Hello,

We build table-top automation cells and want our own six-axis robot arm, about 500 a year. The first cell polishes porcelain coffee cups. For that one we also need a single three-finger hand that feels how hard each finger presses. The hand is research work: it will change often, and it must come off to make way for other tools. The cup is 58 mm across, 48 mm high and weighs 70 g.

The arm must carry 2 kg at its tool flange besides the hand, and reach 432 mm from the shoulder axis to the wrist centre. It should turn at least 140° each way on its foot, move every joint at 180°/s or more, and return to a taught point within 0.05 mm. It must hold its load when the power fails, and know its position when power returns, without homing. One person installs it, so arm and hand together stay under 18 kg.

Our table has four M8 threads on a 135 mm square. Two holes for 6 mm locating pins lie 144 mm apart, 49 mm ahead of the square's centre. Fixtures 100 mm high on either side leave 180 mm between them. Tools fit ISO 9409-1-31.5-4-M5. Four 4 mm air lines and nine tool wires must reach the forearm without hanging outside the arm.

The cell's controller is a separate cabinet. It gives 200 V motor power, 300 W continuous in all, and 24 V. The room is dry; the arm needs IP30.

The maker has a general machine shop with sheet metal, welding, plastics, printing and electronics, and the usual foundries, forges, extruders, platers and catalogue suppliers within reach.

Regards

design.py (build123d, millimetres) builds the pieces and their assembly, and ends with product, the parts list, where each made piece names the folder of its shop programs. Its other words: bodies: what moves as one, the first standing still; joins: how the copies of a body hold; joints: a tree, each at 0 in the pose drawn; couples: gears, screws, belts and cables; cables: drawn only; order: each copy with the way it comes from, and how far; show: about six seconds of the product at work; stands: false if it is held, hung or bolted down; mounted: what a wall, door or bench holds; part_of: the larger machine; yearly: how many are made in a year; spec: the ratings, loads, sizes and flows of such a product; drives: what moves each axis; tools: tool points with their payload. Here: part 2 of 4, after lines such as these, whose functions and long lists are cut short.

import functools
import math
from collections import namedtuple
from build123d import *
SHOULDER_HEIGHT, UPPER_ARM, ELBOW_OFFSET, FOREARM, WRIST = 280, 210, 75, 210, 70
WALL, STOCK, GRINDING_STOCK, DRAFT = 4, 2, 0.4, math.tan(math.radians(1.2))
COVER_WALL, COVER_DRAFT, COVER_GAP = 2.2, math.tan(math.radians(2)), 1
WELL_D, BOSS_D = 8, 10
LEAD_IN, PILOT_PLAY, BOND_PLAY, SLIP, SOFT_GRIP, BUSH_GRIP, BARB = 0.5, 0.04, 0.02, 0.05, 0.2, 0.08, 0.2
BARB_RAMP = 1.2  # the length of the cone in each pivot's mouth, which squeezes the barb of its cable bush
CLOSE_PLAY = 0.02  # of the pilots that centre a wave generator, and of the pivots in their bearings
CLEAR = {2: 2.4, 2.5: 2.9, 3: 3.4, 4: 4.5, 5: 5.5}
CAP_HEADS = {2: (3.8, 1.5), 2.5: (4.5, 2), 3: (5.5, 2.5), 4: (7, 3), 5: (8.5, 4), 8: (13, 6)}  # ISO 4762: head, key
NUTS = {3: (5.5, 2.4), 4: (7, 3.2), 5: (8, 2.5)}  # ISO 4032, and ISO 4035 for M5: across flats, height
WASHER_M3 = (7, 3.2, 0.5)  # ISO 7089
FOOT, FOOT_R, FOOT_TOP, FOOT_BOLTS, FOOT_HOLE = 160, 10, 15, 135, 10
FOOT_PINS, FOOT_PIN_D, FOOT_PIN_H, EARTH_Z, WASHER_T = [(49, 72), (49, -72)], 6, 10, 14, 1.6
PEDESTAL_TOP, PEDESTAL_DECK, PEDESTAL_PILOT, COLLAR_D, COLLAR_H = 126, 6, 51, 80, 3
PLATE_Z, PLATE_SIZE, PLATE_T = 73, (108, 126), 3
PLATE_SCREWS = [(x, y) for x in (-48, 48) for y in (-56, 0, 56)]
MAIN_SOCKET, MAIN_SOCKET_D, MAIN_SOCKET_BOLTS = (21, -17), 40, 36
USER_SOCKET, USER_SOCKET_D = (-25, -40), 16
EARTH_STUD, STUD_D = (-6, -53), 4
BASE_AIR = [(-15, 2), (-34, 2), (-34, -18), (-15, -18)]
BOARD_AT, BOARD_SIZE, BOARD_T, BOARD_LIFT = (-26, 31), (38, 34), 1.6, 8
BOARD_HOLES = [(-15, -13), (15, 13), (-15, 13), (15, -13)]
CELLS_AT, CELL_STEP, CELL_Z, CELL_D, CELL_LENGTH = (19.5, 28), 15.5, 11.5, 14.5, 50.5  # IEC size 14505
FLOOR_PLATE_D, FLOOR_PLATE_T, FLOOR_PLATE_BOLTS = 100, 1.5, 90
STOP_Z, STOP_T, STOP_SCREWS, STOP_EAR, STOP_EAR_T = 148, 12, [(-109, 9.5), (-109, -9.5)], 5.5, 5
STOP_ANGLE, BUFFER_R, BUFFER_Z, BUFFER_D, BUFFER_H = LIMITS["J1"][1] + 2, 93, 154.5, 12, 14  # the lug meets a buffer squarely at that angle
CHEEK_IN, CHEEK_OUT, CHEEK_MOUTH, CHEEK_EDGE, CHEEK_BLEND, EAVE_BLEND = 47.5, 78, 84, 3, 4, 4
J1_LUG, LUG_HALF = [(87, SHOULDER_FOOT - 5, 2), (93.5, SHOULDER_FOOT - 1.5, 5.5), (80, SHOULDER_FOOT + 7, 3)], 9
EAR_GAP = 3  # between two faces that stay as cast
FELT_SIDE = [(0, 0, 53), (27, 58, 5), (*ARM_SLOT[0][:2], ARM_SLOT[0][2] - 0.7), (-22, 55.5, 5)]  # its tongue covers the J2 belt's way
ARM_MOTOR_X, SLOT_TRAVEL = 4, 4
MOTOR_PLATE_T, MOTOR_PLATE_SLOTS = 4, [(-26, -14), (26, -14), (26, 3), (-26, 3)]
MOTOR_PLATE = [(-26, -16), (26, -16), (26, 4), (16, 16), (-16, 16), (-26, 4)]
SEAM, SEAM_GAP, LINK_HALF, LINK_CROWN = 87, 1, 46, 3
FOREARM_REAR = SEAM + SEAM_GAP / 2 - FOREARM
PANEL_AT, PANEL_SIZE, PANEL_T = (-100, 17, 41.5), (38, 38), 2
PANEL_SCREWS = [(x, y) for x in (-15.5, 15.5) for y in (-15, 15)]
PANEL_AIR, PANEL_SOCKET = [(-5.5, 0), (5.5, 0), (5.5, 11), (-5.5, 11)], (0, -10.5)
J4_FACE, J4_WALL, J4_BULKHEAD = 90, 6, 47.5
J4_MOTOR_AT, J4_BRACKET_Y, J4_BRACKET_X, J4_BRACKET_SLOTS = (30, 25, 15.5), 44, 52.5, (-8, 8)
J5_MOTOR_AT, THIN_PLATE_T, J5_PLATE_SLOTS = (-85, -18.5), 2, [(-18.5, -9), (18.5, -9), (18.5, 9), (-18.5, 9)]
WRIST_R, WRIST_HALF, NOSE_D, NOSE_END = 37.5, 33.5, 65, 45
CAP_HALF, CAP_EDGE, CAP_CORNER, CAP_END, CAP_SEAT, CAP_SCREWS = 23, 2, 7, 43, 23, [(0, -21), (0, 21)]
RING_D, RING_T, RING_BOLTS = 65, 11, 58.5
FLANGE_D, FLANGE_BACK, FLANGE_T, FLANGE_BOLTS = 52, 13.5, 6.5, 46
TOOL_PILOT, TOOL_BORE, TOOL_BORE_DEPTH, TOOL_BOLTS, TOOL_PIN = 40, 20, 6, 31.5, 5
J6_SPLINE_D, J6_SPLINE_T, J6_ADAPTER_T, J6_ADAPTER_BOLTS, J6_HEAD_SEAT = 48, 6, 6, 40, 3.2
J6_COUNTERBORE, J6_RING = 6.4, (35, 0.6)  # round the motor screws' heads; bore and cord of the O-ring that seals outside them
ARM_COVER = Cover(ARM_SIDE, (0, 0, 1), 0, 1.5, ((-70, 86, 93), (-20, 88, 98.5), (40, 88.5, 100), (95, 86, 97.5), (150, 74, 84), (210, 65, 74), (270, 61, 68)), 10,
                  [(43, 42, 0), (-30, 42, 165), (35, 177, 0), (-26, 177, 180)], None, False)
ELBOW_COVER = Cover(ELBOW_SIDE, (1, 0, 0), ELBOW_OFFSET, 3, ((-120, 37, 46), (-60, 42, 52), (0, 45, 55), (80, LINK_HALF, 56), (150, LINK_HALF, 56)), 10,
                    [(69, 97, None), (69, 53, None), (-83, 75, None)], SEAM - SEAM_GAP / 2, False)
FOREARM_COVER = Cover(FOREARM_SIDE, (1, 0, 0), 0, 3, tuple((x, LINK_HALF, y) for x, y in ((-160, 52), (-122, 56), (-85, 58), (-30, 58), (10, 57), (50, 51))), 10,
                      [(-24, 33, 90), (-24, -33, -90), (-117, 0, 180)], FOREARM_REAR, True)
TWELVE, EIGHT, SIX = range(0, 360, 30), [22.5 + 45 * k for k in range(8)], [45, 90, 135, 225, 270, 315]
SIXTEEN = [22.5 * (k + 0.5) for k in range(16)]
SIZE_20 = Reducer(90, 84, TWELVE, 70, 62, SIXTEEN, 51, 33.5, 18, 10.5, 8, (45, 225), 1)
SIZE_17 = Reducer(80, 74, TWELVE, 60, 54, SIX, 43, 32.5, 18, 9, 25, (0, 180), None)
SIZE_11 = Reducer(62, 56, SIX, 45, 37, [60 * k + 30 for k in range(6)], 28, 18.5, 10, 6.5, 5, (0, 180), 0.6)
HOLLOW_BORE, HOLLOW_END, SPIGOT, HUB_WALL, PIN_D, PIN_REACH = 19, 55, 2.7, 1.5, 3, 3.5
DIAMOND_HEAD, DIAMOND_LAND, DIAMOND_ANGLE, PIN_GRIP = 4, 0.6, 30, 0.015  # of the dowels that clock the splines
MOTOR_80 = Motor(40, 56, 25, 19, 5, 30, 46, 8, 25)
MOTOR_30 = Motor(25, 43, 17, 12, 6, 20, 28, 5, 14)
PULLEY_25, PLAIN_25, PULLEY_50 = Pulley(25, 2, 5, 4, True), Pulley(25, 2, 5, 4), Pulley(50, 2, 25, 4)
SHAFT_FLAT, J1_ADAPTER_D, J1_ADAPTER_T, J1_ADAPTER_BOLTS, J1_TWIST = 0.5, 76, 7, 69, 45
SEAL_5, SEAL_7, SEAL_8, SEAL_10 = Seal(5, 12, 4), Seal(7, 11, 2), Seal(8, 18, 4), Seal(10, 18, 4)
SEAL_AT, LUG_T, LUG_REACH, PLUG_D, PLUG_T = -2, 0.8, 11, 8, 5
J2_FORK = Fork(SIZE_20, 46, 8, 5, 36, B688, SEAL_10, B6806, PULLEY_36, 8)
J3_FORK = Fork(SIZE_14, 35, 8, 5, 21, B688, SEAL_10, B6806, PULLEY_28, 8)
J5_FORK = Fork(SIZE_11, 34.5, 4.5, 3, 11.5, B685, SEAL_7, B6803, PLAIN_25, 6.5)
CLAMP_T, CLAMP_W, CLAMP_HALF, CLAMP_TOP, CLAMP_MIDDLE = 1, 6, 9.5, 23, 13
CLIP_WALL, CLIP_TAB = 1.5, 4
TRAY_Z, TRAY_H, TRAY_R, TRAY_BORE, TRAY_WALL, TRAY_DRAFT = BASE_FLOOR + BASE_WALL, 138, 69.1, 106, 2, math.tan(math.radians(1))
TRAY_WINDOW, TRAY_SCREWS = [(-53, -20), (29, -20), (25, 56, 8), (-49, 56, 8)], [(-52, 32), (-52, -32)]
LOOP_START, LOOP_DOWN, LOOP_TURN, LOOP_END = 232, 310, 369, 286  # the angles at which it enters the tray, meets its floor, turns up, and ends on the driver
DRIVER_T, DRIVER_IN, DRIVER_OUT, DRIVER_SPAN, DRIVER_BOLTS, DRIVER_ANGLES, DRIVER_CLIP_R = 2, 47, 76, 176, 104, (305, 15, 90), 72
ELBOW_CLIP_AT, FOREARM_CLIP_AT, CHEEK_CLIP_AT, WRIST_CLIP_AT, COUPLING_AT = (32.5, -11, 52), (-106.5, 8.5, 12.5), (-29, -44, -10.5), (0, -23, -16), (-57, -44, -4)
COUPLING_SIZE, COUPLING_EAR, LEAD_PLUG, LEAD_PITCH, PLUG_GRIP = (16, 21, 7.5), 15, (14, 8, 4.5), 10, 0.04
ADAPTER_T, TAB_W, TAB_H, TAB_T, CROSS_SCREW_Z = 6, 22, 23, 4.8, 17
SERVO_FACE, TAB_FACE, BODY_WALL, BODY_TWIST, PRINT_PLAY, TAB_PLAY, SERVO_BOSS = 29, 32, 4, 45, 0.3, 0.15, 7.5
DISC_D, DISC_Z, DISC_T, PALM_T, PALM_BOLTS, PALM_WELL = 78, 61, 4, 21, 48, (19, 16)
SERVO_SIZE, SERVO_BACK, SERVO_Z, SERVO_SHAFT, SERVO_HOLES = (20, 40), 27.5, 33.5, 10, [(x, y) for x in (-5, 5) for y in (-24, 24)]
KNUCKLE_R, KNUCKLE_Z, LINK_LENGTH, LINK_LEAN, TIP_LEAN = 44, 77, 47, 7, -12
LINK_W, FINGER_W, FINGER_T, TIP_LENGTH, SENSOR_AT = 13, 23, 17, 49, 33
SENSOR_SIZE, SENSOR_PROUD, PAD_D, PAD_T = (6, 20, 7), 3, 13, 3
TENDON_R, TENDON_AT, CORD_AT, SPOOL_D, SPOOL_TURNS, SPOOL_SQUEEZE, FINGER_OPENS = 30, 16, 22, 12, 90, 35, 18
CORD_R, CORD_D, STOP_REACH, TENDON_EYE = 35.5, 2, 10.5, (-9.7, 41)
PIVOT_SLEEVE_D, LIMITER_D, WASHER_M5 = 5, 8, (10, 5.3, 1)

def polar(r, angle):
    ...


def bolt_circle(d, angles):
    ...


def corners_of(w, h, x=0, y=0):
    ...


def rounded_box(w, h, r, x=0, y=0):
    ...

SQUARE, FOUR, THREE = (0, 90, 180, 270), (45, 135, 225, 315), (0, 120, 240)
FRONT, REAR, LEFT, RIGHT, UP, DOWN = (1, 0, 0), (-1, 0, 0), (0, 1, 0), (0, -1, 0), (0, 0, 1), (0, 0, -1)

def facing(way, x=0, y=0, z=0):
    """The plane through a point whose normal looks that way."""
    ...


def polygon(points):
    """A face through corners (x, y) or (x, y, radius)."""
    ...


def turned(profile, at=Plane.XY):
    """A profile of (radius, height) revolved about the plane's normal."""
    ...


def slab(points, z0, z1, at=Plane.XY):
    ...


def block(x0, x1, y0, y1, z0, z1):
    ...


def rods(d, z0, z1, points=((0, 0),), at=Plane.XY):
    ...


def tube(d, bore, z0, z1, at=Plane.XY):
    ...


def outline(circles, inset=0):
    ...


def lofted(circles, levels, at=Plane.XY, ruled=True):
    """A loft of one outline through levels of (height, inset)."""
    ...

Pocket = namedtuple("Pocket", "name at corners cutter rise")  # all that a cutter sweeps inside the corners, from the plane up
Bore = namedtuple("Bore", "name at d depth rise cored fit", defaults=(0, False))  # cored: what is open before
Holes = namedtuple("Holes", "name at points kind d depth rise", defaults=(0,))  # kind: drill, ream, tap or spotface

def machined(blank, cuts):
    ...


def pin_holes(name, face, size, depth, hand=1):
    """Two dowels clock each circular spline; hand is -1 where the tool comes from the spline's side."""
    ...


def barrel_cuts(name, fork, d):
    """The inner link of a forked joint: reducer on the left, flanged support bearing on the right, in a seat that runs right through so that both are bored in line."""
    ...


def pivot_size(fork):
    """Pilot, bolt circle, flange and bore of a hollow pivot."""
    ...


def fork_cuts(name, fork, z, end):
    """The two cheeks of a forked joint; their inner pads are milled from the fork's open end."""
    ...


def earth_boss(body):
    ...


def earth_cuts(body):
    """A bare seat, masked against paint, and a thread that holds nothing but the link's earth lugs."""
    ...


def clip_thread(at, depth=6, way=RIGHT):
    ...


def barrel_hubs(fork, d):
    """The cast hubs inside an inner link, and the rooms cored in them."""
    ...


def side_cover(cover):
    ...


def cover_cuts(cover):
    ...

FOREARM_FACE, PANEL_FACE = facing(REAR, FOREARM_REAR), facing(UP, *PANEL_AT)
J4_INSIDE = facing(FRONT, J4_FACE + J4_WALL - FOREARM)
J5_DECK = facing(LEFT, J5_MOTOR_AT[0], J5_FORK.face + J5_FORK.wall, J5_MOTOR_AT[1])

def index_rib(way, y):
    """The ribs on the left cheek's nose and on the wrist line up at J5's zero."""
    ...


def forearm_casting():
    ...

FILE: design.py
def forearm_cuts():
    pilot = J4_FACE - FOREARM - FOREARM_REAR
    screws = bolt_circle(SIZE_17.spline_bolts, SIZE_17.spline_angles)
    sides = [Pocket("cover seat", facing(way, -42, way[1] * LINK_HALF), corners_of(140, 56), 50, STOCK + 0.5) for way in (LEFT, RIGHT)]
    return [*sides, Pocket("J4 seam face", FOREARM_FACE, corners_of(70, 66), 50, STOCK + 0.5), Bore("J4 pilot", FOREARM_FACE, SIZE_17.spline_d + PILOT_PLAY, pilot, 0, 16, True),
            Bore("sleeve seat", FOREARM_FACE.offset(-pilot), 24, 4.5, 0, 16, True), Holes("J4 spline screws", FOREARM_FACE.offset(-pilot), screws, "drill", CLEAR[3], J4_WALL + 2),
            pin_holes("J4", FOREARM_FACE.offset(-pilot), SIZE_17, J4_WALL + 1, -1),
            *fork_cuts("J5", J5_FORK, 0, FRONT), Holes("J4 screw seats and driver holes", J4_INSIDE, screws, "spotface", PLUG_D, 0, 64),
            Pocket("J5 motor deck", J5_DECK, corners_of(43 + SLOT_TRAVEL, 25), 6, 2), Holes("J5 motor plate threads", J5_DECK, J5_PLATE_SLOTS, "tap", 3, 7),
            Pocket("panel seat", PANEL_FACE, corners_of(*(v - 5 for v in PANEL_SIZE)), 6, 4), Holes("panel threads", PANEL_FACE, PANEL_SCREWS, "tap", 2.5, 5), *cover_cuts(FOREARM_COVER),
            clip_thread(FOREARM_CLIP_AT, 7.5), clip_thread(CHEEK_CLIP_AT), clip_thread(COUPLING_AT), *earth_cuts("forearm")]


def make_forearm():
    return machined(forearm_casting(), forearm_cuts())


# ================================================================ Wrist
NOSE_FACE, CAP_FACE, WRIST_CLIP_SEAT = facing(FRONT, NOSE_END), facing(REAR, -CAP_SEAT), facing(LEFT, *WRIST_CLIP_AT)


def cap_plan(gap=0):
    """What the wrist cap takes of the barrel: its rear half, with cut corners."""
    x, y, c = gap - CAP_EDGE, CAP_HALF + gap, CAP_CORNER
    return slab([(x, c - y), (x, y - c), (x - c, y), (-60, y - 2), (-60, 2 - y), (x - c, -y)], -50, 50)


def wrist_skin():
    """A barrel on J5 and a nose on J6, sunk where the cap lies."""
    with BuildPart() as skin:
        add(tube(2 * WRIST_R, 0, -WRIST_HALF - STOCK, WRIST_HALF + STOCK, facing(LEFT)))
        add(tube(NOSE_D, 0, 0, NOSE_END + STOCK, facing(FRONT)))
        add(cap_plan(COVER_GAP).cut(tube(2 * (WRIST_R - COVER_WALL - COVER_GAP), 0, -40, 40, facing(LEFT))), mode=Mode.SUBTRACT)
    return skin.part


@functools.cache
def wrist_casting():
    hubs, rooms = barrel_hubs(J5_FORK, 66)
    lugs = [block(-40, 10 - CAP_SEAT, -5, 12, z - 5, z + 5) for _, z in CAP_SCREWS]
    with BuildPart() as wrist:
        add([wrist_skin(), index_rib(RIGHT, WRIST_HALF + STOCK)])
        add(tube(61, 0, WALL - WRIST_HALF, 10, facing(LEFT)).cut(*hubs, *lugs, earth_boss("wrist"), tube(WELL_D, 0, -8, STOCK, WRIST_CLIP_SEAT)), mode=Mode.SUBTRACT)
        add(rooms + [lofted(rounded_box(31, 28, 3, -1.5), [(-45, 0), (45, 0)], facing(FRONT))], mode=Mode.SUBTRACT)  # the J6 motor's way
        add(tube(J6_SPLINE_D - 2 * STOCK, 0, STOCK - J6_SPLINE_T - J6_ADAPTER_T, 5, NOSE_FACE), mode=Mode.SUBTRACT)
    return wrist.part


def wrist_cuts():
    return [Bore("J5 left face", facing(LEFT, y=WRIST_HALF), 2 * WRIST_R + 3, 0, STOCK + 1, SIZE_11.d - 6), *barrel_cuts("J5", J5_FORK, 2 * WRIST_R + 3),
            Bore("nose face", NOSE_FACE, NOSE_D + 3, 0, STOCK + 0.5, J6_SPLINE_D - 6),
            Bore("J6 reducer seat", NOSE_FACE, J6_SPLINE_D + PILOT_PLAY, J6_SPLINE_T + J6_ADAPTER_T + 0.3, 0, 24, True),
            Holes("J6 reducer threads", NOSE_FACE, bolt_circle(RING_BOLTS, EIGHT), "tap", 2.5, 6.5),
            Holes("cap seats", CAP_FACE, CAP_SCREWS, "spotface", 11, 0, 9), Holes("cap threads", CAP_FACE, CAP_SCREWS, "tap", 2.5, 7), *earth_cuts("wrist"),
            Holes("clip seat", WRIST_CLIP_SEAT, [(0, 0)], "spotface", BOSS_D, 0, STOCK + 1), clip_thread(WRIST_CLIP_AT, way=LEFT)]


def make_wrist():
    return machined(wrist_casting(), wrist_cuts())


def cap_dome(wall=0):
    """The barrel with a hump over the J6 encoder."""
    with BuildPart() as dome:
        with BuildSketch(facing(REAR, -16)):
            RectangleRounded(41 - 2 * wall, 62 - 2 * wall, 9 - wall)
        with BuildSketch(facing(REAR, wall - CAP_END)):
            RectangleRounded(36 - 2 * wall, 36 - 1.5 * wall, 9 - wall)
        loft()
        fillet(dome.faces().sort_by(Axis.X)[0].edges(), 6 - wall)
        add(tube(2 * (WRIST_R - wall), 0, -30 - wall, 30 + wall, facing(LEFT)))
    return dome.part


def cap_wells(wall=0):
    floor = 0 if wall else COVER_WALL
    return [turned([(0, floor), (2.8 + wall, floor), (3.5 + wall, 25), (0, 25)], facing(REAR, -CAP_SEAT, 0, z)) for _, z in CAP_SCREWS]


def make_wrist_cap():
    with BuildPart() as cap:
        add(cap_dome())
        add(cap_plan(), mode=Mode.INTERSECT)
        add(cap_dome(COVER_WALL).cut(*cap_wells(1.5)), mode=Mode.SUBTRACT)
        add(cap_wells() + rods(CLEAR[2.5], -8, 4, CAP_SCREWS, CAP_FACE), mode=Mode.SUBTRACT)
    return cap.part


@functools.cache
def make_left_arm_cover():
    return side_cover(ARM_COVER)


def make_right_arm_cover():
    return mirror(make_left_arm_cover(), Plane.XZ)


@functools.cache
def make_left_elbow_cover():
    return side_cover(ELBOW_COVER)


def make_right_elbow_cover():
    return mirror(make_left_elbow_cover(), Plane.XZ)


@functools.cache
def make_left_forearm_cover():
    return side_cover(FOREARM_COVER)


def make_right_forearm_cover():
    return mirror(make_left_forearm_cover(), Plane.XZ)


# ================================================================ Turned pieces: outside and inside run upward as (radius, height)
Section = namedtuple("Section", "outside inside grooves", defaults=[()])  # grooves: (root diameter, from, to)


def stepped(*steps, lead=LEAD_IN, sign=1):
    """A run of (diameter, from, to), with a lead-in at both ends; sign -1 for a bore."""
    points = [(d / 2, z) for d, z0, z1 in steps for z in (z0, z1)]
    (r0, z0), (r1, z1) = points[0], points[-1]
    return [(r0 - sign * lead, z0), (r0, z0 + lead), *points[1:-1], (r1, z1 - lead), (r1 - sign * lead, z1)]


def turned_piece(section, cuts=()):
    inside = section.inside or [(0, section.outside[0][1]), (0, section.outside[-1][1])]
    with BuildPart() as blank:
        with BuildSketch(Plane.XZ):
            Polygon(*section.outside, *inside[::-1], align=None)
            for root, z0, z1 in section.grooves:
                with Locations((root / 2, z0)):
                    Rectangle(1, z1 - z0, align=(Align.MIN, Align.MIN), mode=Mode.SUBTRACT)
        revolve(axis=Axis.Z)
    return machined(blank.part, cuts)


def spigot_groove(size):
    """For the O-ring that seals a spigot in its casting, clear of the end that centres the spline; it is squeezed by a fifth."""
    return [(size.teeth_d - 1.6, 1.6, 3)]


J1_MOTOR_FACE = PEDESTAL_DECK + J1_ADAPTER_T
J1_ADAPTER = Section(stepped((PEDESTAL_PILOT - CLOSE_PLAY, 0, PEDESTAL_DECK), (J1_ADAPTER_D, PEDESTAL_DECK, J1_MOTOR_FACE), lead=0.3),
                     stepped((12, 0, PEDESTAL_DECK), (SEAL_8.d, PEDESTAL_DECK, PEDESTAL_DECK + SEAL_8.width), (MOTOR_80.pilot + PILOT_PLAY, PEDESTAL_DECK + SEAL_8.width, J1_MOTOR_FACE), sign=-1), spigot_groove(SIZE_20))
J6_ADAPTER = Section(stepped((SIZE_11.teeth_d - PILOT_PLAY, -1, 0), (J6_SPLINE_D - 1, 0, J6_ADAPTER_T), lead=0.3),
                     stepped((SEAL_5.d, -1, J6_ADAPTER_T - 2.5), (MOTOR_30.pilot + PILOT_PLAY, J6_ADAPTER_T - 2.5, J6_ADAPTER_T), lead=0.3, sign=-1))
TOOL_FLANGE = Section(stepped((20 - PILOT_PLAY, -FLANGE_BACK - 1.5, -FLANGE_BACK), (FLANGE_D, -FLANGE_BACK, FLANGE_T - FLANGE_BACK), (TOOL_PILOT, FLANGE_T - FLANGE_BACK, 0)), [])
J4_SLEEVE = Section(stepped((18.4, -HOLLOW_END - 2, 0.5), (24 + BUSH_GRIP, 0.5, 4.5), (18.4, 4.5, J4_WALL + 2)), stepped((15.4, -HOLLOW_END - 2, J4_WALL + 2), sign=-1))
CENTRING_BUSH = Section(stepped((TOOL_BORE - PILOT_PLAY, -TOOL_BORE_DEPTH, 3.8)), stepped((14, -TOOL_BORE_DEPTH, 3.8), sign=-1))


def motor_screws(motor):
    return bolt_circle(motor.bolts, (45, 225))


def j1_adapter_cuts():
    face = facing(UP, z=J1_MOTOR_FACE)
    return [Holes("room for the spline screws", face, bolt_circle(SIZE_20.spline_bolts, SIXTEEN), "drill", WASHER_M3[0] + 0.6, J1_ADAPTER_T + 0.5),
            Holes("adapter screws", face, bolt_circle(J1_ADAPTER_BOLTS, SQUARE), "drill", CLEAR[3], J1_ADAPTER_T + 0.5), Holes("motor threads", face, motor_screws(MOTOR_80), "tap", 4, 6.2)]


def make_j1_adapter():
    return turned_piece(J1_ADAPTER, j1_adapter_cuts())


def j6_adapter_cuts():
    back, screws = facing(UP, z=J6_ADAPTER_T), bolt_circle(J6_ADAPTER_BOLTS, SQUARE)
    return [Holes("spline screw heads", back.offset(-3), screws, "spotface", 5, 0, 3), Holes("spline screws", back, screws, "drill", CLEAR[2.5], J6_ADAPTER_T + 0.5),
            Holes("motor screws", back, motor_screws(MOTOR_30), "drill", CLEAR[3], J6_ADAPTER_T + 1.5),
            Holes("motor screw heads", facing(DOWN, z=J6_HEAD_SEAT), bolt_circle(MOTOR_30.bolts, (-45, 135)), "spotface", J6_COUNTERBORE, 0, J6_HEAD_SEAT + 1)]


def make_j6_adapter():
    return turned_piece(J6_ADAPTER, j6_adapter_cuts())


def tool_flange_cuts():
    return [Bore("centre bore 20 H7", Plane.XY, TOOL_BORE, TOOL_BORE_DEPTH, 0, 0, True), Holes("tool threads", Plane.XY, bolt_circle(TOOL_BOLTS, FOUR), "tap", 5, 8),
            Holes("pin hole 5 H7", Plane.XY, bolt_circle(TOOL_BOLTS, [180]), "ream", TOOL_PIN, 7),
            Holes("output screws", facing(UP, z=FLANGE_T - FLANGE_BACK), bolt_circle(FLANGE_BOLTS, TWELVE), "drill", CLEAR[2.5], FLANGE_T + 0.5)]


def make_tool_flange():
    return turned_piece(TOOL_FLANGE, tool_flange_cuts())


def inner_bearing_at(fork):
    return SEAL_AT + fork.seal.width + 0.5


def input_housing(fork):
    """Centres the reducer in the cheek, and carries the input shaft on two bearings behind a lip seal."""
    size, bearing, first = fork.reducer, fork.bearing, inner_bearing_at(fork)
    top, seat = fork.wall + fork.flange, bearing.d - bearing.grip
    seal = [(fork.seal.d, -SPIGOT, SEAL_AT + fork.seal.width)] if fork.seal.d > bearing.d else []
    return Section(stepped((size.teeth_d - CLOSE_PLAY, -SPIGOT, fork.wall), (size.spline_d + 1, fork.wall, top), (bearing.d + 8, top, fork.reach), lead=0.3),
                   stepped(*seal, (seat, seal[0][2] if seal else -SPIGOT, first + bearing.width), (bearing.d - 2, first + bearing.width, fork.reach - bearing.width),
                           (seat, fork.reach - bearing.width, fork.reach), lead=0.3, sign=-1), spigot_groove(size))


def input_housing_cuts(fork):
    size = fork.reducer
    return [Holes("spline screws and room for the dowels", facing(UP, z=fork.wall + fork.flange), bolt_circle(size.spline_bolts, [*size.spline_angles, *size.pins]), "drill", CLEAR[3], fork.flange + 0.5)]


def generator_span(size):
    return -size.spline_t - 3, -3


def pulley_width(pulley):
    return pulley.belt + 3 + pulley.flanged


def end_screw(shaft):
    """The screw that draws a wave generator onto the end of its shaft."""
    return 3 if shaft > 5 else 2


def shaft_steps(fork):
    """Wave generator's seat, collar and seal track, and the journal that slides through both bearings and the pulley."""
    d, (low, high), first = fork.bearing.bore, generator_span(fork.reducer), inner_bearing_at(fork)
    return [(d, low + HUB_WALL, high + 0.2), (fork.seal.shaft, high + 0.2, first), (d - BOND_PLAY, first, fork.reach + pulley_width(fork.pulley))]


def input_shaft(fork, stock=0):
    """A cone of 30 degrees leads the seal onto its track."""
    outside = stepped(*((d + stock, z0, z1) for d, z0, z1 in shaft_steps(fork)), lead=0.3 + stock / 2)
    r, z = outside[3]
    return Section([*outside[:3], (r - 0.6 - stock / 2, z), (r, z + 1 + stock), *outside[4:]], [])


def input_shaft_cuts(fork):
    """The thread in the shaft's end, and flats for the wave generator and the pulley."""
    outside, top = input_shaft(fork).outside, facing(FRONT, fork.bearing.bore / 2 - SHAFT_FLAT)
    spans = [(outside[0][1] - 3, generator_span(fork.reducer)[1] - 0.5), (fork.reach + 0.5, outside[-1][1] + 3)]
    return [Holes("end thread", facing(DOWN, z=outside[0][1]), [(0, 0)], "tap", end_screw(fork.bearing.bore), 5.5),
            *(Pocket("flat", top, corners_of(12, z1 - z0 - 6, 0, (z0 + z1) / 2), 6, SHAFT_FLAT + 0.1) for z0, z1 in spans)]


def make_j2_input_housing():
    return turned_piece(input_housing(J2_FORK), input_housing_cuts(J2_FORK))


def make_j3_input_housing():
    return turned_piece(input_housing(J3_FORK), input_housing_cuts(J3_FORK))


def make_j5_input_housing():
    return turned_piece(input_housing(J5_FORK), input_housing_cuts(J5_FORK))


def make_j2_input_shaft():
    return turned_piece(input_shaft(J2_FORK), input_shaft_cuts(J2_FORK))


def make_j3_input_shaft():
    return turned_piece(input_shaft(J3_FORK), input_shaft_cuts(J3_FORK))


def make_j5_input_shaft():
    return turned_piece(input_shaft(J5_FORK), input_shaft_cuts(J5_FORK))


def pivot_top(fork):
    return fork.far_wall + fork.flange - 1


def pivot(fork):
    """The hollow stub that carries the support bearing and lets the harness through. It slides in the bearing, with a wave washer on its shoulder, so the reducer alone places the link."""
    pilot, _, flange, bore = pivot_size(fork)
    low = -1 - fork.support.width
    *way, _, mouth = stepped((bore, low, pivot_top(fork)), lead=0.3, sign=-1)
    return Section(stepped((fork.support.bore - CLOSE_PLAY, low, 0), (pilot - PILOT_PLAY, 0, fork.far_wall), (flange, fork.far_wall, pivot_top(fork))), [*way, (bore / 2, pivot_top(fork) - BARB_RAMP), mouth])


def pivot_cuts(fork):
    top, bolts = facing(UP, z=pivot_top(fork)), pivot_size(fork)[1]
    return [Holes("screws", top, bolt_circle(bolts, FOUR), "drill", CLEAR[3], fork.flange - 0.5), Holes("jacking threads", top, bolt_circle(bolts, (0, 180)), "tap", 3, fork.flange + 0.5)]


def cable_bush(fork):
    """Lines a pivot, between a flange and a ring barb."""
    bore, low, top = pivot_size(fork)[3], -1 - fork.support.width, pivot_top(fork)
    return Section(stepped((bore + 2 * BARB, low - 1.5, top), (bore + 4, top, top + 1.5)), stepped((bore - 3, low - 1.5, top + 1.5), sign=-1), [(bore - SLIP, low - 0.2, top)])


def make_arm_pivot():
    return turned_piece(pivot(J2_FORK), pivot_cuts(J2_FORK))


def make_wrist_pivot():
    return turned_piece(pivot(J5_FORK), pivot_cuts(J5_FORK))


def make_arm_cable_bush():
    return turned_piece(cable_bush(J2_FORK))


def make_wrist_cable_bush():
    return turned_piece(cable_bush(J5_FORK))


def make_j4_cable_sleeve():
    return turned_piece(J4_SLEEVE)


def make_centring_bush():
    return turned_piece(CENTRING_BUSH)


# ================================================================ Sheet pieces. holes: (diameter, places); windows: outlines; threads: (size, places)
Flat = namedtuple("Flat", "t outline holes windows threads", defaults=((), ()))
AIR_THREAD, AIR_SHANK, AIR_BARB, STANDOFF_D, USER_PORT = 5, 7, 11, 4.2, (20, 8)


def slots(points, angle, travel=SLOT_TRAVEL):
    dx, dy = polar(travel / 2, angle)
    return [[(x - dx, y - dy, CLEAR[3] / 2), (x + dx, y + dy, CLEAR[3] / 2)] for x, y in points]


HOLDER_HOLES = bolt_circle(CELL_STEP, (90, 270))
HOLDER_SCREWS = [(CELLS_AT[0] + x, CELLS_AT[1] + y) for x, y in HOLDER_HOLES]
CONNECTOR_PLATE = Flat(PLATE_T, rounded_box(*PLATE_SIZE, 6), [(CLEAR[3], PLATE_SCREWS), (MAIN_SOCKET_D + 0.4, [MAIN_SOCKET]), (USER_SOCKET_D + 0.3, [USER_SOCKET]),
                                                             (STANDOFF_D, [(BOARD_AT[0] + x, BOARD_AT[1] + y) for x, y in BOARD_HOLES]), (AIR_THREAD + 0.3, BASE_AIR), (STUD_D, [EARTH_STUD])], (),
                       [(3, corners_of(MAIN_SOCKET_BOLTS, MAIN_SOCKET_BOLTS, *MAIN_SOCKET) + HOLDER_SCREWS)])
FLOOR_PLATE = Flat(FLOOR_PLATE_T, [(0, 0, FLOOR_PLATE_D / 2)], [(CLEAR[3], bolt_circle(FLOOR_PLATE_BOLTS, FOUR))])
BUFFER_SEATS = [Plane(Rot(0, 0, way[1] * STOP_ANGLE) * facing((0, -way[1], 0), BUFFER_R, way[1] * (LUG_HALF + BUFFER_H), BUFFER_Z - STOP_Z).location) for way in (LEFT, RIGHT)]
BUFFER_THREADS = [Holes("buffer thread", seat, [(0, 0)], "tap", 4, 7) for seat in BUFFER_SEATS]
STOP_FLANK = [(*tuple(BUFFER_SEATS[0].from_local_coords((x, 0, -r)))[:2], r) for x, r in ((-4.5, 2), (6.5, -2))] + [(*STOP_SCREWS[0], STOP_EAR)]
STOP_BLOCK = Flat(STOP_T, STOP_FLANK + [(x, -y, r) for x, y, r in STOP_FLANK[::-1]], [])
DRIVER_ENDS = [[(*polar(r, angle), 3) for r in (DRIVER_IN + 3.5, DRIVER_OUT - 2.9)] for angle in (LOOP_END - 1, LOOP_END + DRIVER_SPAN)]
LOOP_DRIVER = Flat(DRIVER_T, [*DRIVER_ENDS[0], (0, 0, DRIVER_OUT), *DRIVER_ENDS[1][::-1], (0, 0, -DRIVER_IN)], [(CLEAR[3], bolt_circle(DRIVER_BOLTS, DRIVER_ANGLES))], (), [(3, [polar(DRIVER_CLIP_R, LOOP_END)])])
FELT_RING = Flat(EAR_GAP, FELT_SIDE, [(CHEEK_MOUTH + 2, [(0, 0)])])
ARM_MOTOR_PLATE = Flat(MOTOR_PLATE_T, [(*p, 5) for p in MOTOR_PLATE], [(MOTOR_80.pilot + 0.3, [(0, 0)])], slots(MOTOR_PLATE_SLOTS, 90), [(4, motor_screws(MOTOR_80))])
J5_MOTOR_PLATE = Flat(THIN_PLATE_T, rounded_box(48, 29, 3), [(MOTOR_30.pilot + 0.3, [(0, 0)]), (CLEAR[3], motor_screws(MOTOR_30))], slots(J5_PLATE_SLOTS, 0))
USER_PANEL = Flat(PANEL_T, rounded_box(*PANEL_SIZE, 3), [(CLEAR[2.5], PANEL_SCREWS), (AIR_THREAD + 0.3, PANEL_AIR)], [rounded_box(USER_PORT[0] + 0.3, USER_PORT[1] + 0.3, 1, *PANEL_SOCKET)])
BRACKET_W, BRACKET_TIP, BRACKET_FOOT, BRACKET_TRAVEL = 30, 14, 27, 7


def flat_piece(flat):
    with BuildPart() as plate:
        with BuildSketch():
            if len(flat.outline) > 1:
                add(Face(outline(flat.outline)))
            else:
                Circle(flat.outline[0][2])
            for d, points in (*flat.holes, *flat.threads):
                with Locations(*points):
                    Circle(d / 2, mode=Mode.SUBTRACT)
            for window in flat.windows:
                add(Face(outline(window)), mode=Mode.SUBTRACT)
        extrude(amount=flat.t)
    return plate.part


def make_connector_plate():
    return flat_piece(CONNECTOR_PLATE)


def make_floor_plate():
    return flat_piece(FLOOR_PLATE)

def stop_block_cuts():
    """The ears are milled down, so that the upper arm passes over their screws at the end of J2."""
    ears, cutter = facing(UP, z=STOP_EAR_T), 12
    return [Pocket("ears", ears, corners_of(4, 44, STOP_SCREWS[0][0] - 2), cutter, STOP_T - STOP_EAR_T + 0.5), Holes("screw holes", ears, STOP_SCREWS, "drill", CLEAR[5], STOP_EAR_T + 0.5)]


def make_stop_block():
    """A wedge whose flanks hold the two buffers square to the shoulder's lug."""
    return machined(flat_piece(STOP_BLOCK), stop_block_cuts() + BUFFER_THREADS)


def make_loop_driver():
    """A half ring under the shoulder: it carries the moving end of the J1 loop, and the loop's upper leg bears against it."""
    return flat_piece(LOOP_DRIVER)


def make_felt_ring():
    """Firm self-adhesive felt on the arm's ear; it fills the gap to the shoulder's cheek."""
    return flat_piece(FELT_RING)


def make_arm_motor_plate():
    return flat_piece(ARM_MOTOR_PLATE)


def make_j5_motor_plate():
    return flat_piece(J5_MOTOR_PLATE)


def make_user_panel():
    return flat_piece(USER_PANEL)


def make_j4_motor_bracket():
    """An angle: the motor's face lies on z = 0, and the slotted foot on the elbow's side."""
    t, side = THIN_PLATE_T, J4_BRACKET_Y - J4_MOTOR_AT[1]
    with BuildPart() as bracket:
        with BuildSketch(Plane.XZ):
            add(polygon([(-BRACKET_TIP, 0), (side + t, 0, 2 * t), (side + t, BRACKET_FOOT), (side, BRACKET_FOOT), (side, t, t), (-BRACKET_TIP, t)]))
        extrude(amount=BRACKET_W / 2, both=True)
        add([r for d, points in J5_MOTOR_PLATE.holes for r in rods(d, 0, t, points)], mode=Mode.SUBTRACT)
        add([lofted(s, [(side, 0), (side + t, 0)], facing(FRONT)) for s in slots([(y, J4_BRACKET_X - J4_MOTOR_AT[0]) for y in J4_BRACKET_SLOTS], 0, BRACKET_TRAVEL)], mode=Mode.SUBTRACT)
    return bracket.part


def make_backup_board():
    with BuildPart() as board:
        with BuildSketch():
            Rectangle(*BOARD_SIZE)
            with Locations(*BOARD_HOLES):
                Circle(1.6, mode=Mode.SUBTRACT)
        extrude(amount=BOARD_T)
    return board.part


# ================================================================ The tray in which the J1 loop rolls
def tray_body(wall=0):
    """The drafted cup; with a wall, the room in it."""
    r = TRAY_R - wall
    return turned([(0, wall), (r, wall, 3 - wall), (r + TRAY_H * TRAY_DRAFT, TRAY_H), (0, TRAY_H)])


def tray_openings():
    """The pedestal's hole, the screw holes, and the window low in the rear wall where the lines come in."""
    floor = TRAY_R - 3.5
    window = slab(TRAY_WINDOW, -90, -30, Plane.YZ).cut(tube(2 * floor, 0, -30, TRAY_H))
    return [window, tube(TRAY_BORE, 0, -1, TRAY_WALL + 1), *rods(CLEAR[3], -1, TRAY_WALL + 1, TRAY_SCREWS)]


def make_loop_tray():
    """A smooth floor and outer wall for the loop, which also bridges the opening to the connector box."""
    with BuildPart() as tray:
        add(tray_body())
        add(tray_body(TRAY_WALL), mode=Mode.SUBTRACT)
        add(tray_openings(), mode=Mode.SUBTRACT)
    return tray.part


# ================================================================ The printed hand
def radial(angle, r=0, z=0):
    """The plane that looks outward from the hand's axis; its Y runs along the axis."""
    return Plane((*polar(r, angle), z), x_dir=(*polar(1, angle + 90), 0), z_dir=(*polar(1, angle), 0))


def hexagon(a, b, twist):
    """Three faces at a from the middle, the first looking along twist, and three at b between them."""
    half = (2 * b - a) / math.sqrt(3)
    return [tuple(Vector(a, s * half).rotate(Axis.Z, twist + k))[:2] for k in THREE for s in (-1, 1)]


SERVO_ANGLES, TAB_ANGLES, FINGER_ANGLES = ([k + 180 + twist for k in THREE] for twist in (BODY_TWIST, BODY_TWIST - 60, 0))
PALM_SCREWS, TENDON_HOLES = bolt_circle(PALM_BOLTS, TAB_ANGLES), bolt_circle(2 * TENDON_R - 12, FINGER_ANGLES)


def make_hand_adapter():
    outer = TAB_FACE + TAB_PLAY + TAB_T
    with BuildPart() as adapter:
        with BuildSketch():
            Polygon(*hexagon(SERVO_FACE, outer, SERVO_ANGLES[0]), align=None)
        extrude(amount=ADAPTER_T)
        add([slab(corners_of(TAB_W, TAB_H, 0, TAB_H / 2), -TAB_T, 0, radial(a, outer)) for a in TAB_ANGLES])
        add([tube(CLEAR[3], 0, -TAB_T, 0, radial(a, outer, CROSS_SCREW_Z)) for a in TAB_ANGLES], mode=Mode.SUBTRACT)
        add(rods(LIMITER_D + 0.2, 0, ADAPTER_T, bolt_circle(TOOL_BOLTS, FOUR)) + rods(TOOL_PIN + 0.2, 0, 5.2, bolt_circle(TOOL_BOLTS, [180])), mode=Mode.SUBTRACT)
        add(turned([(0, 0), (TOOL_BORE / 2 + 0.1, 0), (TOOL_BORE / 2 + 0.1, 3.6), (TOOL_BORE / 2 - 1, 4.8), (TOOL_BORE / 2 - 1, ADAPTER_T), (0, ADAPTER_T)]), mode=Mode.SUBTRACT)
    return adapter.part


def make_hand_body():
    """A six-sided cage on a disc: a servo in every other face, and in each face between a window and a pocket for a cross screw's nut."""
    with BuildPart() as cage:
        with BuildSketch(Plane.XY.offset(ADAPTER_T)):
            Polygon(*hexagon(SERVO_FACE, TAB_FACE, SERVO_ANGLES[0]), align=None)
            Polygon(*hexagon(SERVO_FACE - BODY_WALL, TAB_FACE - BODY_WALL, SERVO_ANGLES[0]), align=None, mode=Mode.SUBTRACT)
        extrude(amount=DISC_Z - ADAPTER_T)
        for servo, tab in zip(SERVO_ANGLES, TAB_ANGLES):
            face = radial(servo, SERVO_FACE, SERVO_Z)
            add(slab(corners_of(17, DISC_Z - ADAPTER_T), -SERVO_BOSS, 0, face))
            add([slab(corners_of(*(v + 2 * PRINT_PLAY for v in SERVO_SIZE)), -SERVO_BOSS, 0, face), *rods(2.3, -SERVO_BOSS, 0, SERVO_HOLES, face)], mode=Mode.SUBTRACT)
            add([slab(corners_of(TAB_W - 2, DISC_Z - TAB_H, 0, (DISC_Z + TAB_H) / 2), -BODY_WALL, 0, radial(tab, TAB_FACE)), tube(CLEAR[3], 0, -BODY_WALL, 0, radial(tab, TAB_FACE, CROSS_SCREW_Z)),
                 radial(tab, TAB_FACE - BODY_WALL, CROSS_SCREW_Z).location * hex_prism(NUTS[3][0] + PRINT_PLAY, 0, NUTS[3][1])], mode=Mode.SUBTRACT)
        with BuildSketch(Plane.XY.offset(DISC_Z)):
            Circle(DISC_D / 2)
            with Locations(*PALM_SCREWS):
                Circle(CLEAR[3] / 2, mode=Mode.SUBTRACT)
            with Locations(*TENDON_HOLES):
                Circle(2.5, mode=Mode.SUBTRACT)
            with Locations(*bolt_circle(2 * CORD_R, FINGER_ANGLES)):
                Circle(CORD_D / 2 + 0.1, mode=Mode.SUBTRACT)
        extrude(amount=DISC_T)
    return cage.part


def pivot_hole(at, half):
    """The pivot screw forms its thread in both lugs, which locks it."""
    return [tube(2.4, 0, -half, half, at)]


def make_palm():
    top, half = DISC_Z + DISC_T, FINGER_W / 2
    lug = slab([(20, top), (KNUCKLE_R + 9, top, 4), (KNUCKLE_R + 9, top + PALM_T, 9), (20, top + PALM_T)], -half, half, Plane.XZ)
    gap = block(KNUCKLE_R - STOP_REACH, 60, -LINK_W / 2 - PRINT_PLAY, LINK_W / 2 + PRINT_PLAY, top, top + PALM_T)
    tendon_way = lofted([(TENDON_R - 6, 0, 1.5), (TENDON_R, 0, 1.5)], [(top, 0), (top + PALM_T, 0)])
    with BuildPart() as palm:
        with BuildSketch(Plane.XY.offset(top)):
            Polygon(*hexagon(33, 26, FINGER_ANGLES[0]), align=None)
            Polygon(*hexagon(*PALM_WELL, FINGER_ANGLES[0]), align=None, mode=Mode.SUBTRACT)
        extrude(amount=PALM_T)
        add([lug.rotate(Axis.Z, a) for a in FINGER_ANGLES])
        add([s.rotate(Axis.Z, a) for a in FINGER_ANGLES for s in (gap, tendon_way, *pivot_hole(facing(LEFT, KNUCKLE_R, 0, KNUCKLE_Z), half))], mode=Mode.SUBTRACT)
        add(rods(2.3, top, top + 11, PALM_SCREWS), mode=Mode.SUBTRACT)
    return palm.part


def cord_groove(z0, z1):
    return slab([(FINGER_T / 2 + 1, -4), (FINGER_T / 2 + 1, 4), (FINGER_T / 2 - 2, 1), (FINGER_T / 2 - 2, -1)], z0, z1)


def make_finger_link():
    """Drawn about its knuckle, with X toward its back. Its heels stop the tip shut and open, and the knuckle open."""
    t, reach = FINGER_T / 2 - 0.3, STOP_REACH - SLIP
    heels = [(LINK_LENGTH, LINK_LEAN - TIP_LEAN, [(0, 0), (-3, reach), (-t, reach), (-t, 0)]), (LINK_LENGTH, LINK_LEAN - TIP_LEAN - FINGER_OPENS, [(0, 0), (t, 0), (t, reach), (3, reach)]),
             (0, LINK_LEAN + FINGER_OPENS, [(0, 0), (-reach, -2), (-reach, -5.5), (0, -5.5)])]
    with BuildPart() as link:
        with BuildSketch(Plane.XZ):
            with Locations((0, LINK_LENGTH / 2)):
                SlotCenterToCenter(LINK_LENGTH, FINGER_T, rotation=90)
            with Locations((-FINGER_T / 2, TENDON_EYE[1])):
                RectangleRounded(9, 6, 1.2)
            for z, angle, heel in heels:
                with Locations(Location((0, z), angle)):
                    Polygon(*heel, align=None)
            with Locations((0, 0), (0, LINK_LENGTH)):
                Circle((PIVOT_SLEEVE_D + PRINT_PLAY) / 2, mode=Mode.SUBTRACT)
        extrude(amount=LINK_W / 2, both=True)
        add(turned([(0, 0), (4, 0), (4, 9, 3), (0, 9)], facing(LEFT, 0, LINK_W / 2, LINK_LENGTH / 2 - 2)))  # the peg that guides the sensor lead
        add(rods(2, TENDON_EYE[1] - 5, TENDON_EYE[1] + 5, [(TENDON_EYE[0], 0)]), mode=Mode.SUBTRACT)
        add(cord_groove(-FINGER_T, LINK_LENGTH + FINGER_T), mode=Mode.SUBTRACT)
    return link.part


def make_finger_tip():
    """Drawn about the middle joint: a fork, a block with the sensor's notch, and a round end."""
    t, half, (depth, _, length) = FINGER_T / 2, FINGER_W / 2, SENSOR_SIZE
    z0, z1 = SENSOR_AT - length / 2 - 0.1, SENSOR_AT + length / 2 + 0.1
    with BuildPart() as tip:
        with BuildSketch(Plane.XZ):
            add(polygon([(-t, -t, t), (t, -t, t), (t, z0), (t - 2, z0 + 1), (t - 2, z1), (t + 1, z1 + 2), (t + 1, TIP_LENGTH, 9), (-t, TIP_LENGTH, 9), (-t, z1), (depth - t - 1, z1), (depth - t - 1, z0), (-t, z0)]))
        extrude(amount=half, both=True)
        add(block(-t, t, -LINK_W / 2 - PRINT_PLAY, LINK_W / 2 + PRINT_PLAY, -t, STOP_REACH), mode=Mode.SUBTRACT)
        add(pivot_hole(facing(LEFT), half) + [block(-2, 2, -half, half, 19.5, 22.5)], mode=Mode.SUBTRACT)  # the lead's window
        add([tube(1.8, 0, -6, 0, facing(FRONT, t, 0, CORD_AT + 3)), tube(2.3, 0, -13.5, 0, facing(REAR, -t, 0, TENDON_AT - 1))], mode=Mode.SUBTRACT)
        add(rods(2, z1, TIP_LENGTH, [(4.5 - t, 0)]), mode=Mode.SUBTRACT)  # the sensor's glue goes in here
    return tip.part


# ================================================================ Bought parts
def unit_part(solids, holes=()):
    with BuildPart() as part:
        add(solids)
        if holes:
            add(holes, mode=Mode.SUBTRACT)
    return part.part


def hex_prism(across_flats, z0, z1):
    return slab(bolt_circle(across_flats / math.cos(math.pi / 6), range(0, 360, 60)), z0, z1)


def flatted(d, z0, z1):
    return tube(d, 0, z0, z1).cut(block(d / 2 - SHAFT_FLAT, d, -d, d, z0, z1))


def make_screw(standard, d, length):
    r, (head, key) = d / 2, CAP_HEADS.get(d, (1.9 * d, 0.6 * d))
    shank = [(0, -length), (0.76 * r, -length), (r, 0.12 * d - length), (r, 0)]
    if standard == "ISO4762":
        return unit_part(turned([*shank, (head / 2, 0), (head / 2, 0.9 * d), (0.45 * head, d), (0, d)]), [hex_prism(key, 0.45 * d, d)])
    if standard == "ISO4026":
        return unit_part(turned([*shank, (0, 0)]), [hex_prism(r, -0.4 * length, 0)])
    if standard == "TAPPING":
        return unit_part(turned([(0, -length), (0.2 * r, -length), (r, 0.8 * d - length), (r, 0), (1.9 * r, 0), (1.9 * r, 0.48 * d), (1.25 * r, 0.83 * d), (0, 0.83 * d)]), [hex_prism(key, 0.4 * d, d)])
    return unit_part(turned([*shank, (1.9 * r, 0), (1.9 * r, 0.08 * d), (1.73 * r, 0.22 * d), (0.77 * r, 0.55 * d), (0, 0.55 * d)]), [hex_prism(0.62 * d, 0.2 * d, d)])


def make_anchor_bolt():
    return make_screw("ISO4762", 8, FOOT_TOP + WASHER_T)  # bolts and pins end at the table's face


def make_nut(d):
    across_flats, height = NUTS[d]
    return unit_part(hex_prism(across_flats, 0, height), rods(d, 0, height))


def make_earth_lug(d):
    """A ring with its crimp barrel toward -Y."""
    return unit_part([tube(2 * d, 0, 0, LUG_T), block(-1.5, 1.5, -LUG_REACH, 0, 0, LUG_T), tube(3.4, 0, LUG_REACH - 5, LUG_REACH, facing(RIGHT, z=1.9))], rods(d + 0.3, 0, LUG_T))


def make_blanking_plug():
    r, rib = PLUG_D / 2 - 0.3, PLUG_D / 2 + SOFT_GRIP
    return unit_part(turned([(0, 0), (rib, 0), (rib, -1.5), (r, -2), (rib, -2.5), (rib, 1 - PLUG_T), (r, -PLUG_T), (0, -PLUG_T)]))


def make_dowel(d, length):
    return turned_piece(Section(stepped((d, 0, length), lead=d / 10), []))


def relieved(pin, d, height):
    """A pin cut back to two lands that look along Y, from z = 0 to that height."""
    r, land = d / 2, DIAMOND_LAND / 2
    edge = math.sqrt(r**2 - land**2)
    waist = land + edge * math.tan(math.radians(DIAMOND_ANGLE))
    relief = slab([(land, edge), (waist, 0), (land, -edge), (land, -d), (d, -d), (d, d), (land, d)], 0, height)
    return unit_part(pin, [relief, relief.rotate(Axis.Z, 180)])


def make_diamond_dowel(length):
    """The head, at z = 0, is relieved; the round shank is a press fit."""
    pin = turned_piece(Section(stepped((PIN_D, 0, DIAMOND_HEAD), (PIN_D + PIN_GRIP, DIAMOND_HEAD, length), lead=0.3), []))
    return relieved(pin, PIN_D, DIAMOND_HEAD)


def make_diamond_foot_pin():
    """The round pin places the foot. This one only clocks it, and gives along the line between the two."""
    return relieved(make_dowel(FOOT_PIN_D - CLOSE_PLAY, FOOT_PIN_H), FOOT_PIN_D - CLOSE_PLAY, FOOT_PIN_H)


def make_ring(d, bore, height):
    return unit_part(tube(d, bore, 0, height))


def make_inner_ring(bearing):
    return make_ring(bearing.land, bearing.bore, bearing.width)


def make_outer_ring(bearing):
    r, shield, land, w, f = bearing.d / 2, (bearing.d + bearing.bore - bearing.land) / 2, bearing.land / 2 + SLIP, bearing.width, bearing.flange
    rim = [(r, w - f), (r + f, w - f), (r + f, w)] if f else [(r, w)]
    return unit_part(turned([(land, 0.3), (shield, 0.3), (shield, 0), (r, 0), *rim, (shield, w), (shield, w - 0.3), (land, w - 0.3)]))


def wave_washer_size(bearing):
    return bearing.bore + 4.5, bearing.bore + 0.3, 1  # drawn as a plain ring of its fitted height


def make_lip_seal(seal):
    r, lip, w = (seal.d + SOFT_GRIP) / 2, seal.shaft / 2, seal.width
    return unit_part(turned([(lip + 0.5, 0), (r, 0), (r, w), (r - w / 4, w), (r - w / 4, 0.3 * w), (lip + 1.2, 0.3 * w), (lip + 1, 0.9 * w), (lip + 0.3, 0.9 * w), (lip, 0.75 * w), (lip, 0.6 * w)]))


def make_o_ring(bore, cord=1):
    with BuildPart() as ring:
        Torus((bore + cord) / 2, cord / 2)
    return ring.part


def face_ring(size):
    """Bore and cord of the O-ring in a circular spline's face."""
    return size.teeth_d + 2, size.cord


def face_groove(bore, cord):
    """It squeezes its O-ring by a fifth."""
    return tube(bore + 2.4 * cord, bore - 0.2 * cord, -0.8 * cord, 0)


def raceway(size, play=0):
    """The vee of the crossed rollers, from the flange toward the face."""
    r, z = size.spline_d / 2 + play, size.flange / 2 + 1.5 - size.length
    return [(r, z - 2), (r + 2, z), (r, z + 2)]


def flange_holes(size):
    return rods(CLEAR[3], -size.length, 0, bolt_circle(size.bolts, size.angles))


def make_circular_spline(size):
    """Strain-wave units are drawn below their circular spline's face, z = 0."""
    front = [tube(size.teeth_d, size.shaft + 2 * SLIP, -2.5, 0)] if size is SIZE_17 else []
    r, mouth = size.spline_d / 2, size.teeth_d / 2
    ring = turned([(mouth, -size.spline_t), (r, -size.spline_t), (r, -0.3), (r - 0.3, 0), (mouth + 0.3, 0), (mouth, -0.3)])
    groove = [face_groove(*face_ring(size))] if size.cord else []
    return unit_part([ring, *front], [*groove, *rods(3, -size.spline_t, 0, bolt_circle(size.spline_bolts, size.spline_angles)), *rods(PIN_D + PILOT_PLAY, -PIN_REACH - 1, 0, bolt_circle(size.spline_bolts, size.pins))])


def make_roller_inner_ring(size):
    r, low = size.spline_d / 2, 3 - size.length
    return unit_part(turned([(size.teeth_d / 2 + 1, low), (r, low), *raceway(size), (r, -size.spline_t), (size.teeth_d / 2 + 1, -size.spline_t)]))


def make_roller_outer_ring(size):
    r, low, high = size.spline_d / 2 + SLIP, 2.5 - size.length, size.flange - size.length
    return unit_part(turned([(size.d / 2, low), (r, low), *raceway(size, SLIP), (r, high), (size.d / 2, high)]), flange_holes(size))


def make_flexspline(size):
    """The thin hat, its flange, and the unit's back cover."""
    r, hub, low = size.teeth_d / 2 - 0.1, size.spline_d / 2, -size.length
    bore = size.shaft / 2 + SLIP if size is SIZE_17 else 0
    return unit_part(turned([(bore, low), (size.d / 2, low), (size.d / 2, low + 2.5), (hub, low + 2.5), (hub, low + 2.2), (r, low + 2.2), (r, -3), (r - 0.6, -3),
                             (r - 0.6, low + 1.6), (hub, low + 1.6), (hub, low + 1), (bore, low + 1)]), flange_holes(size))


def make_wave_generator(size):
    """The hub has a D-bore with a lead-in; a screw through its end wall draws it onto the shaft's end."""
    r, (low, high), bore = size.teeth_d / 2 - 0.8, generator_span(size), size.shaft + BOND_PLAY
    cam = tube(2 * r, 0, -size.spline_t - 0.5, high - 0.5)
    if size is SIZE_17:
        end = flatted(size.shaft, -HOLLOW_END, -44)
        return unit_part([cam, tube(size.shaft, 0, -44, -0.5), end & end.rotate(Axis.Z, -90)], rods(HOLLOW_BORE, -HOLLOW_END, 0))
    mouth = turned([(0, high - 1), (bore / 2, high - 1), (bore / 2 + LEAD_IN, high), (0, high)])
    return unit_part([cam, tube(size.shaft + 8, 0, low, high)], [flatted(bore, low + HUB_WALL, high - 1), mouth, *rods(CLEAR[end_screw(size.shaft)], low, high)])


J6_LOW = -J6_SPLINE_T - RING_T


def make_j6_circular_spline():
    """The J6 unit is a cup type, whose bearing is the black ring on the wrist's nose."""
    return unit_part(tube(J6_SPLINE_D, SIZE_11.teeth_d, -J6_SPLINE_T, 0), [face_groove(*J6_RING), *rods(2.5, -J6_SPLINE_T, 0, bolt_circle(J6_ADAPTER_BOLTS, SQUARE))])


def j6_raceway(play=0):
    r = FLANGE_D / 2 - 0.5 + play
    return [(r, J6_LOW + 5), (r + 1.2, J6_LOW + 6.2), (r, J6_LOW + 7.4)]


def make_j6_outer_ring():
    r = FLANGE_D / 2 - 0.5 + SLIP
    return unit_part(turned([(RING_D / 2, J6_LOW + 0.5), (RING_D / 2 - 0.5, J6_LOW), (r, J6_LOW), *j6_raceway(SLIP), (r, -J6_SPLINE_T - 1.5), (16, -J6_SPLINE_T - 1.5), (16, -J6_SPLINE_T), (RING_D / 2, -J6_SPLINE_T)]),
                     rods(CLEAR[2.5], J6_LOW, 0, bolt_circle(RING_BOLTS, EIGHT)))


def make_j6_inner_ring():
    r, low = FLANGE_D / 2 - 0.5, J6_LOW - 0.5
    return unit_part(turned([(10, low), (r, low), *j6_raceway(), (r, -J6_SPLINE_T - 2), (16, -J6_SPLINE_T - 2), (16, low + 2), (10, low + 2)]), rods(2.5, low, low + 7, bolt_circle(FLANGE_BOLTS, TWELVE)))


def make_j6_flexspline():
    r, low = SIZE_11.teeth_d / 2 - 0.1, J6_LOW + 1.5
    return unit_part(turned([(0, low), (r, low), (r, -2), (r - 0.6, -2), (r - 0.6, low + 1.2), (0, low + 1.2)]))


def motor_length(motor):
    return motor.stator + motor.brake + motor.encoder


def motor_case(motor, z0, z1):
    """The case has cut corners: for the screws and the sockets."""
    h, c = motor.frame / 2, motor.frame / 6
    return slab([(h, -c), (h, c), (c, h), (-c, h), (-h, c), (-h, -c), (-c, -h), (c, -h)], z0, z1)


def socket_block(motor, z0, z1):
    """The keyed socket for power and brake, or for the encoder; on J6 the lead is plugged in before the motor goes into the wrist."""
    h, c = motor.frame / 2, motor.frame / 4
    return slab([(c, -c), (h - 1, -c), (h - 1, 3 - h), (h - 3, 1 - h), (c, 1 - h)], z0, z1)


def make_stator(motor):
    """Motors are drawn below their mounting face, z = 0."""
    large, r = motor.frame > 30, motor.frame / 4 + 0.4
    flange = slab(corners_of(motor.frame, motor.frame), -motor.flange, 0) & tube(1.33 * motor.frame, 0, -motor.flange, 0)
    return unit_part([flange, motor_case(motor, -motor.stator, 0), tube(motor.pilot, 0, 0, 2), socket_block(motor, -motor.stator, 10 - motor.stator)],
                     [tube(motor.shaft + 2 * SLIP, 0, -motor.stator, 2), tube(2 * r, 0, 7 - motor.stator, -8), *rods(CLEAR[4] if large else 3, -motor.flange, 0, motor_screws(motor))])


def make_rotor(motor):
    """Shaft with a flat and a chamfered, tapped end; magnets, brake disc and encoder disc."""
    brake, encoder, r, end = -motor.stator - motor.brake / 2, 5 - motor_length(motor), motor.shaft / 2, motor.shaft_length
    return unit_part([turned([(0, encoder), (r, encoder), (r, end - 0.3), (r - 0.3, end), (0, end)]), tube(motor.frame / 2, 0, 7.2 - motor.stator, -8.2),
                      tube(0.7 * motor.frame, 0, brake - 1, brake + 1), tube(0.6 * motor.frame, 0, encoder, encoder + 1)],
                     [block(r - SHAFT_FLAT, r, -r, r, end - 3 * r, end), *rods(end_screw(motor.shaft), end - 6, end)])


def make_brake(motor):
    low, middle = -motor.stator - motor.brake, -motor.stator - motor.brake / 2
    return unit_part([motor_case(motor, low, -motor.stator), socket_block(motor, -motor.stator - 3, -motor.stator)],
                     [tube(motor.shaft + 1, 0, low, -motor.stator), tube(0.7 * motor.frame + 1, 0, middle - 1.2, middle + 1.2)])


def make_encoder(motor):
    low, high = -motor_length(motor), -motor.stator - motor.brake
    return unit_part([motor_case(motor, low, high), socket_block(motor, low + 6, high)], [tube(0.68 * motor.frame, 0, low + 2, high)])


def tip_radius(pulley):
    return pulley.teeth * pulley.pitch / math.tau - belt_thickness(pulley) / 2


def belt_thickness(pulley):
    return 0.3 * pulley.pitch


def pulley_name(pulley):
    return f"Pulley {pulley.teeth}T" + " plain" * (pulley is PLAIN_25)


def set_screw_length(pulley):
    return 3 if pulley is PULLEY_50 else 4


def set_screw_seats(pulley):
    """Where the tips of the two set screws bear: one on the flat, and one a quarter turn on."""
    r, z = pulley.bore / 2, pulley_width(pulley) - (pulley.belt + 3) / 2
    return [facing(FRONT, r - SHAFT_FLAT, 0, z), facing(LEFT, 0, r - SHAFT_FLAT * (pulley is PULLEY_50), z)]


def make_pulley(pulley):
    """Boss, teeth and any flanges; the set screws go in between the teeth."""
    r, w = tip_radius(pulley), pulley_width(pulley)
    with BuildPart() as wheel:
        with BuildSketch(Plane.XY.offset(1)):
            Circle(r)
            with PolarLocations(r, pulley.teeth):
                Circle(0.3 * pulley.pitch, mode=Mode.SUBTRACT)
        extrude(amount=w - 1)
        add(tube(pulley.bore + 1.8, 0, 0, 1))
        if pulley.flanged:
            add([tube(2 * r + 3, 0, 1, 2), tube(2 * r + 3, 0, w - 1, w)])
        add([tube(pulley.bore, 0, 0, w), *(tube(3, 0, -1, r, at) for at in set_screw_seats(pulley))], mode=Mode.SUBTRACT)
    return wheel.part


def make_belt(driven, driver, x, y):
    """Drawn about the driven pulley, with the motor's at (x, y)."""
    wheels = [(0, 0, tip_radius(driven)), (x, y, tip_radius(driver))]
    with BuildPart() as belt:
        with BuildSketch(Plane.XY.offset(2.5)):
            add(Face(outline(wheels, -belt_thickness(driven))))
            add(Face(outline(wheels)), mode=Mode.SUBTRACT)
        extrude(amount=driven.belt)
    return belt.part


def make_bumper(d, height):
    """A polyurethane buffer on an M4 stud."""
    return unit_part(turned([(0, -6), (2, -6), (2, 0), (d / 2, 0), (d / 2, height, 1), (0, height)]))


def clamp_window(more=0):
    r, top = CLAMP_HALF + more, CLAMP_TOP + more
    return [(-r, 0), (r, 0), (r, top, r - CLAMP_T), (-r, top, r - CLAMP_T)]


def make_harness_clamp():
    """It stands on two screws of an arm pivot."""
    x, _ = polar(pivot_size(J2_FORK)[1] / 2, 45)
    with BuildPart() as clamp:
        with BuildSketch(Plane.XZ):
            Rectangle(2 * x + 7, CLAMP_T, align=(Align.CENTER, Align.MIN))
            add(polygon(clamp_window(CLAMP_T)))
            add(polygon(clamp_window()), mode=Mode.SUBTRACT)
        extrude(amount=CLAMP_W / 2, both=True)
        add(rods(CLEAR[3], 0, CLAMP_T, [(-x, 0), (x, 0)]), mode=Mode.SUBTRACT)
    return clamp.part


def make_cushion(bundle):
    """The slit rubber insert that a harness clamp squeezes onto the lines."""
    return unit_part(slab(clamp_window(SOFT_GRIP), -CLAMP_W / 2, CLAMP_W / 2, Plane.XZ), rods(bundle, -CLAMP_W, CLAMP_W, [(0, CLAMP_MIDDLE)], Plane.XZ))


def clip_middle(bundle):
    return bundle / 2 + CLIP_WALL + CLIP_TAB, bundle / 2 + CLIP_WALL


def make_clip(bundle):
    """A rubber-lined P-clip, drawn about its screw; the lines run along Y."""
    x, z = clip_middle(bundle)
    return unit_part([block(-3.5, x, -CLAMP_W / 2, CLAMP_W / 2, 0, CLAMP_T), *rods(2 * z, -CLAMP_W / 2, CLAMP_W / 2, [(x, z)], Plane.XZ)],
                     rods(bundle, -CLAMP_W, CLAMP_W, [(x, z)], Plane.XZ) + rods(CLEAR[3], 0, CLAMP_T))


LEAD_PLUGS_AT = [(COUPLING_SIZE[0] / 2, k * LEAD_PITCH / 2 - COUPLING_EAR, COUPLING_SIZE[2] / 2) for k in (1, -1)]
LEAD_KEYS = {"J6 encoder plug": -1, "J6 lead plug": 1}  # the side of each cut corner: the motor's plug and the encoder's cannot change sockets


def make_lead_plug(name, less=0):
    """Keyed by a cut corner, and slim enough to pass the wrist's cable bush."""
    length, w, h = LEAD_PLUG[0] / 2, (LEAD_PLUG[1] - less) / 2, (LEAD_PLUG[2] - less) / 2
    section = [(-w, -h), (w, -h), (w, h - 1.5), (w - 1.5, h), (-w, h)]
    return unit_part(slab([(LEAD_KEYS[name] * y, z) for y, z in section], -length, length, Plane.YZ))
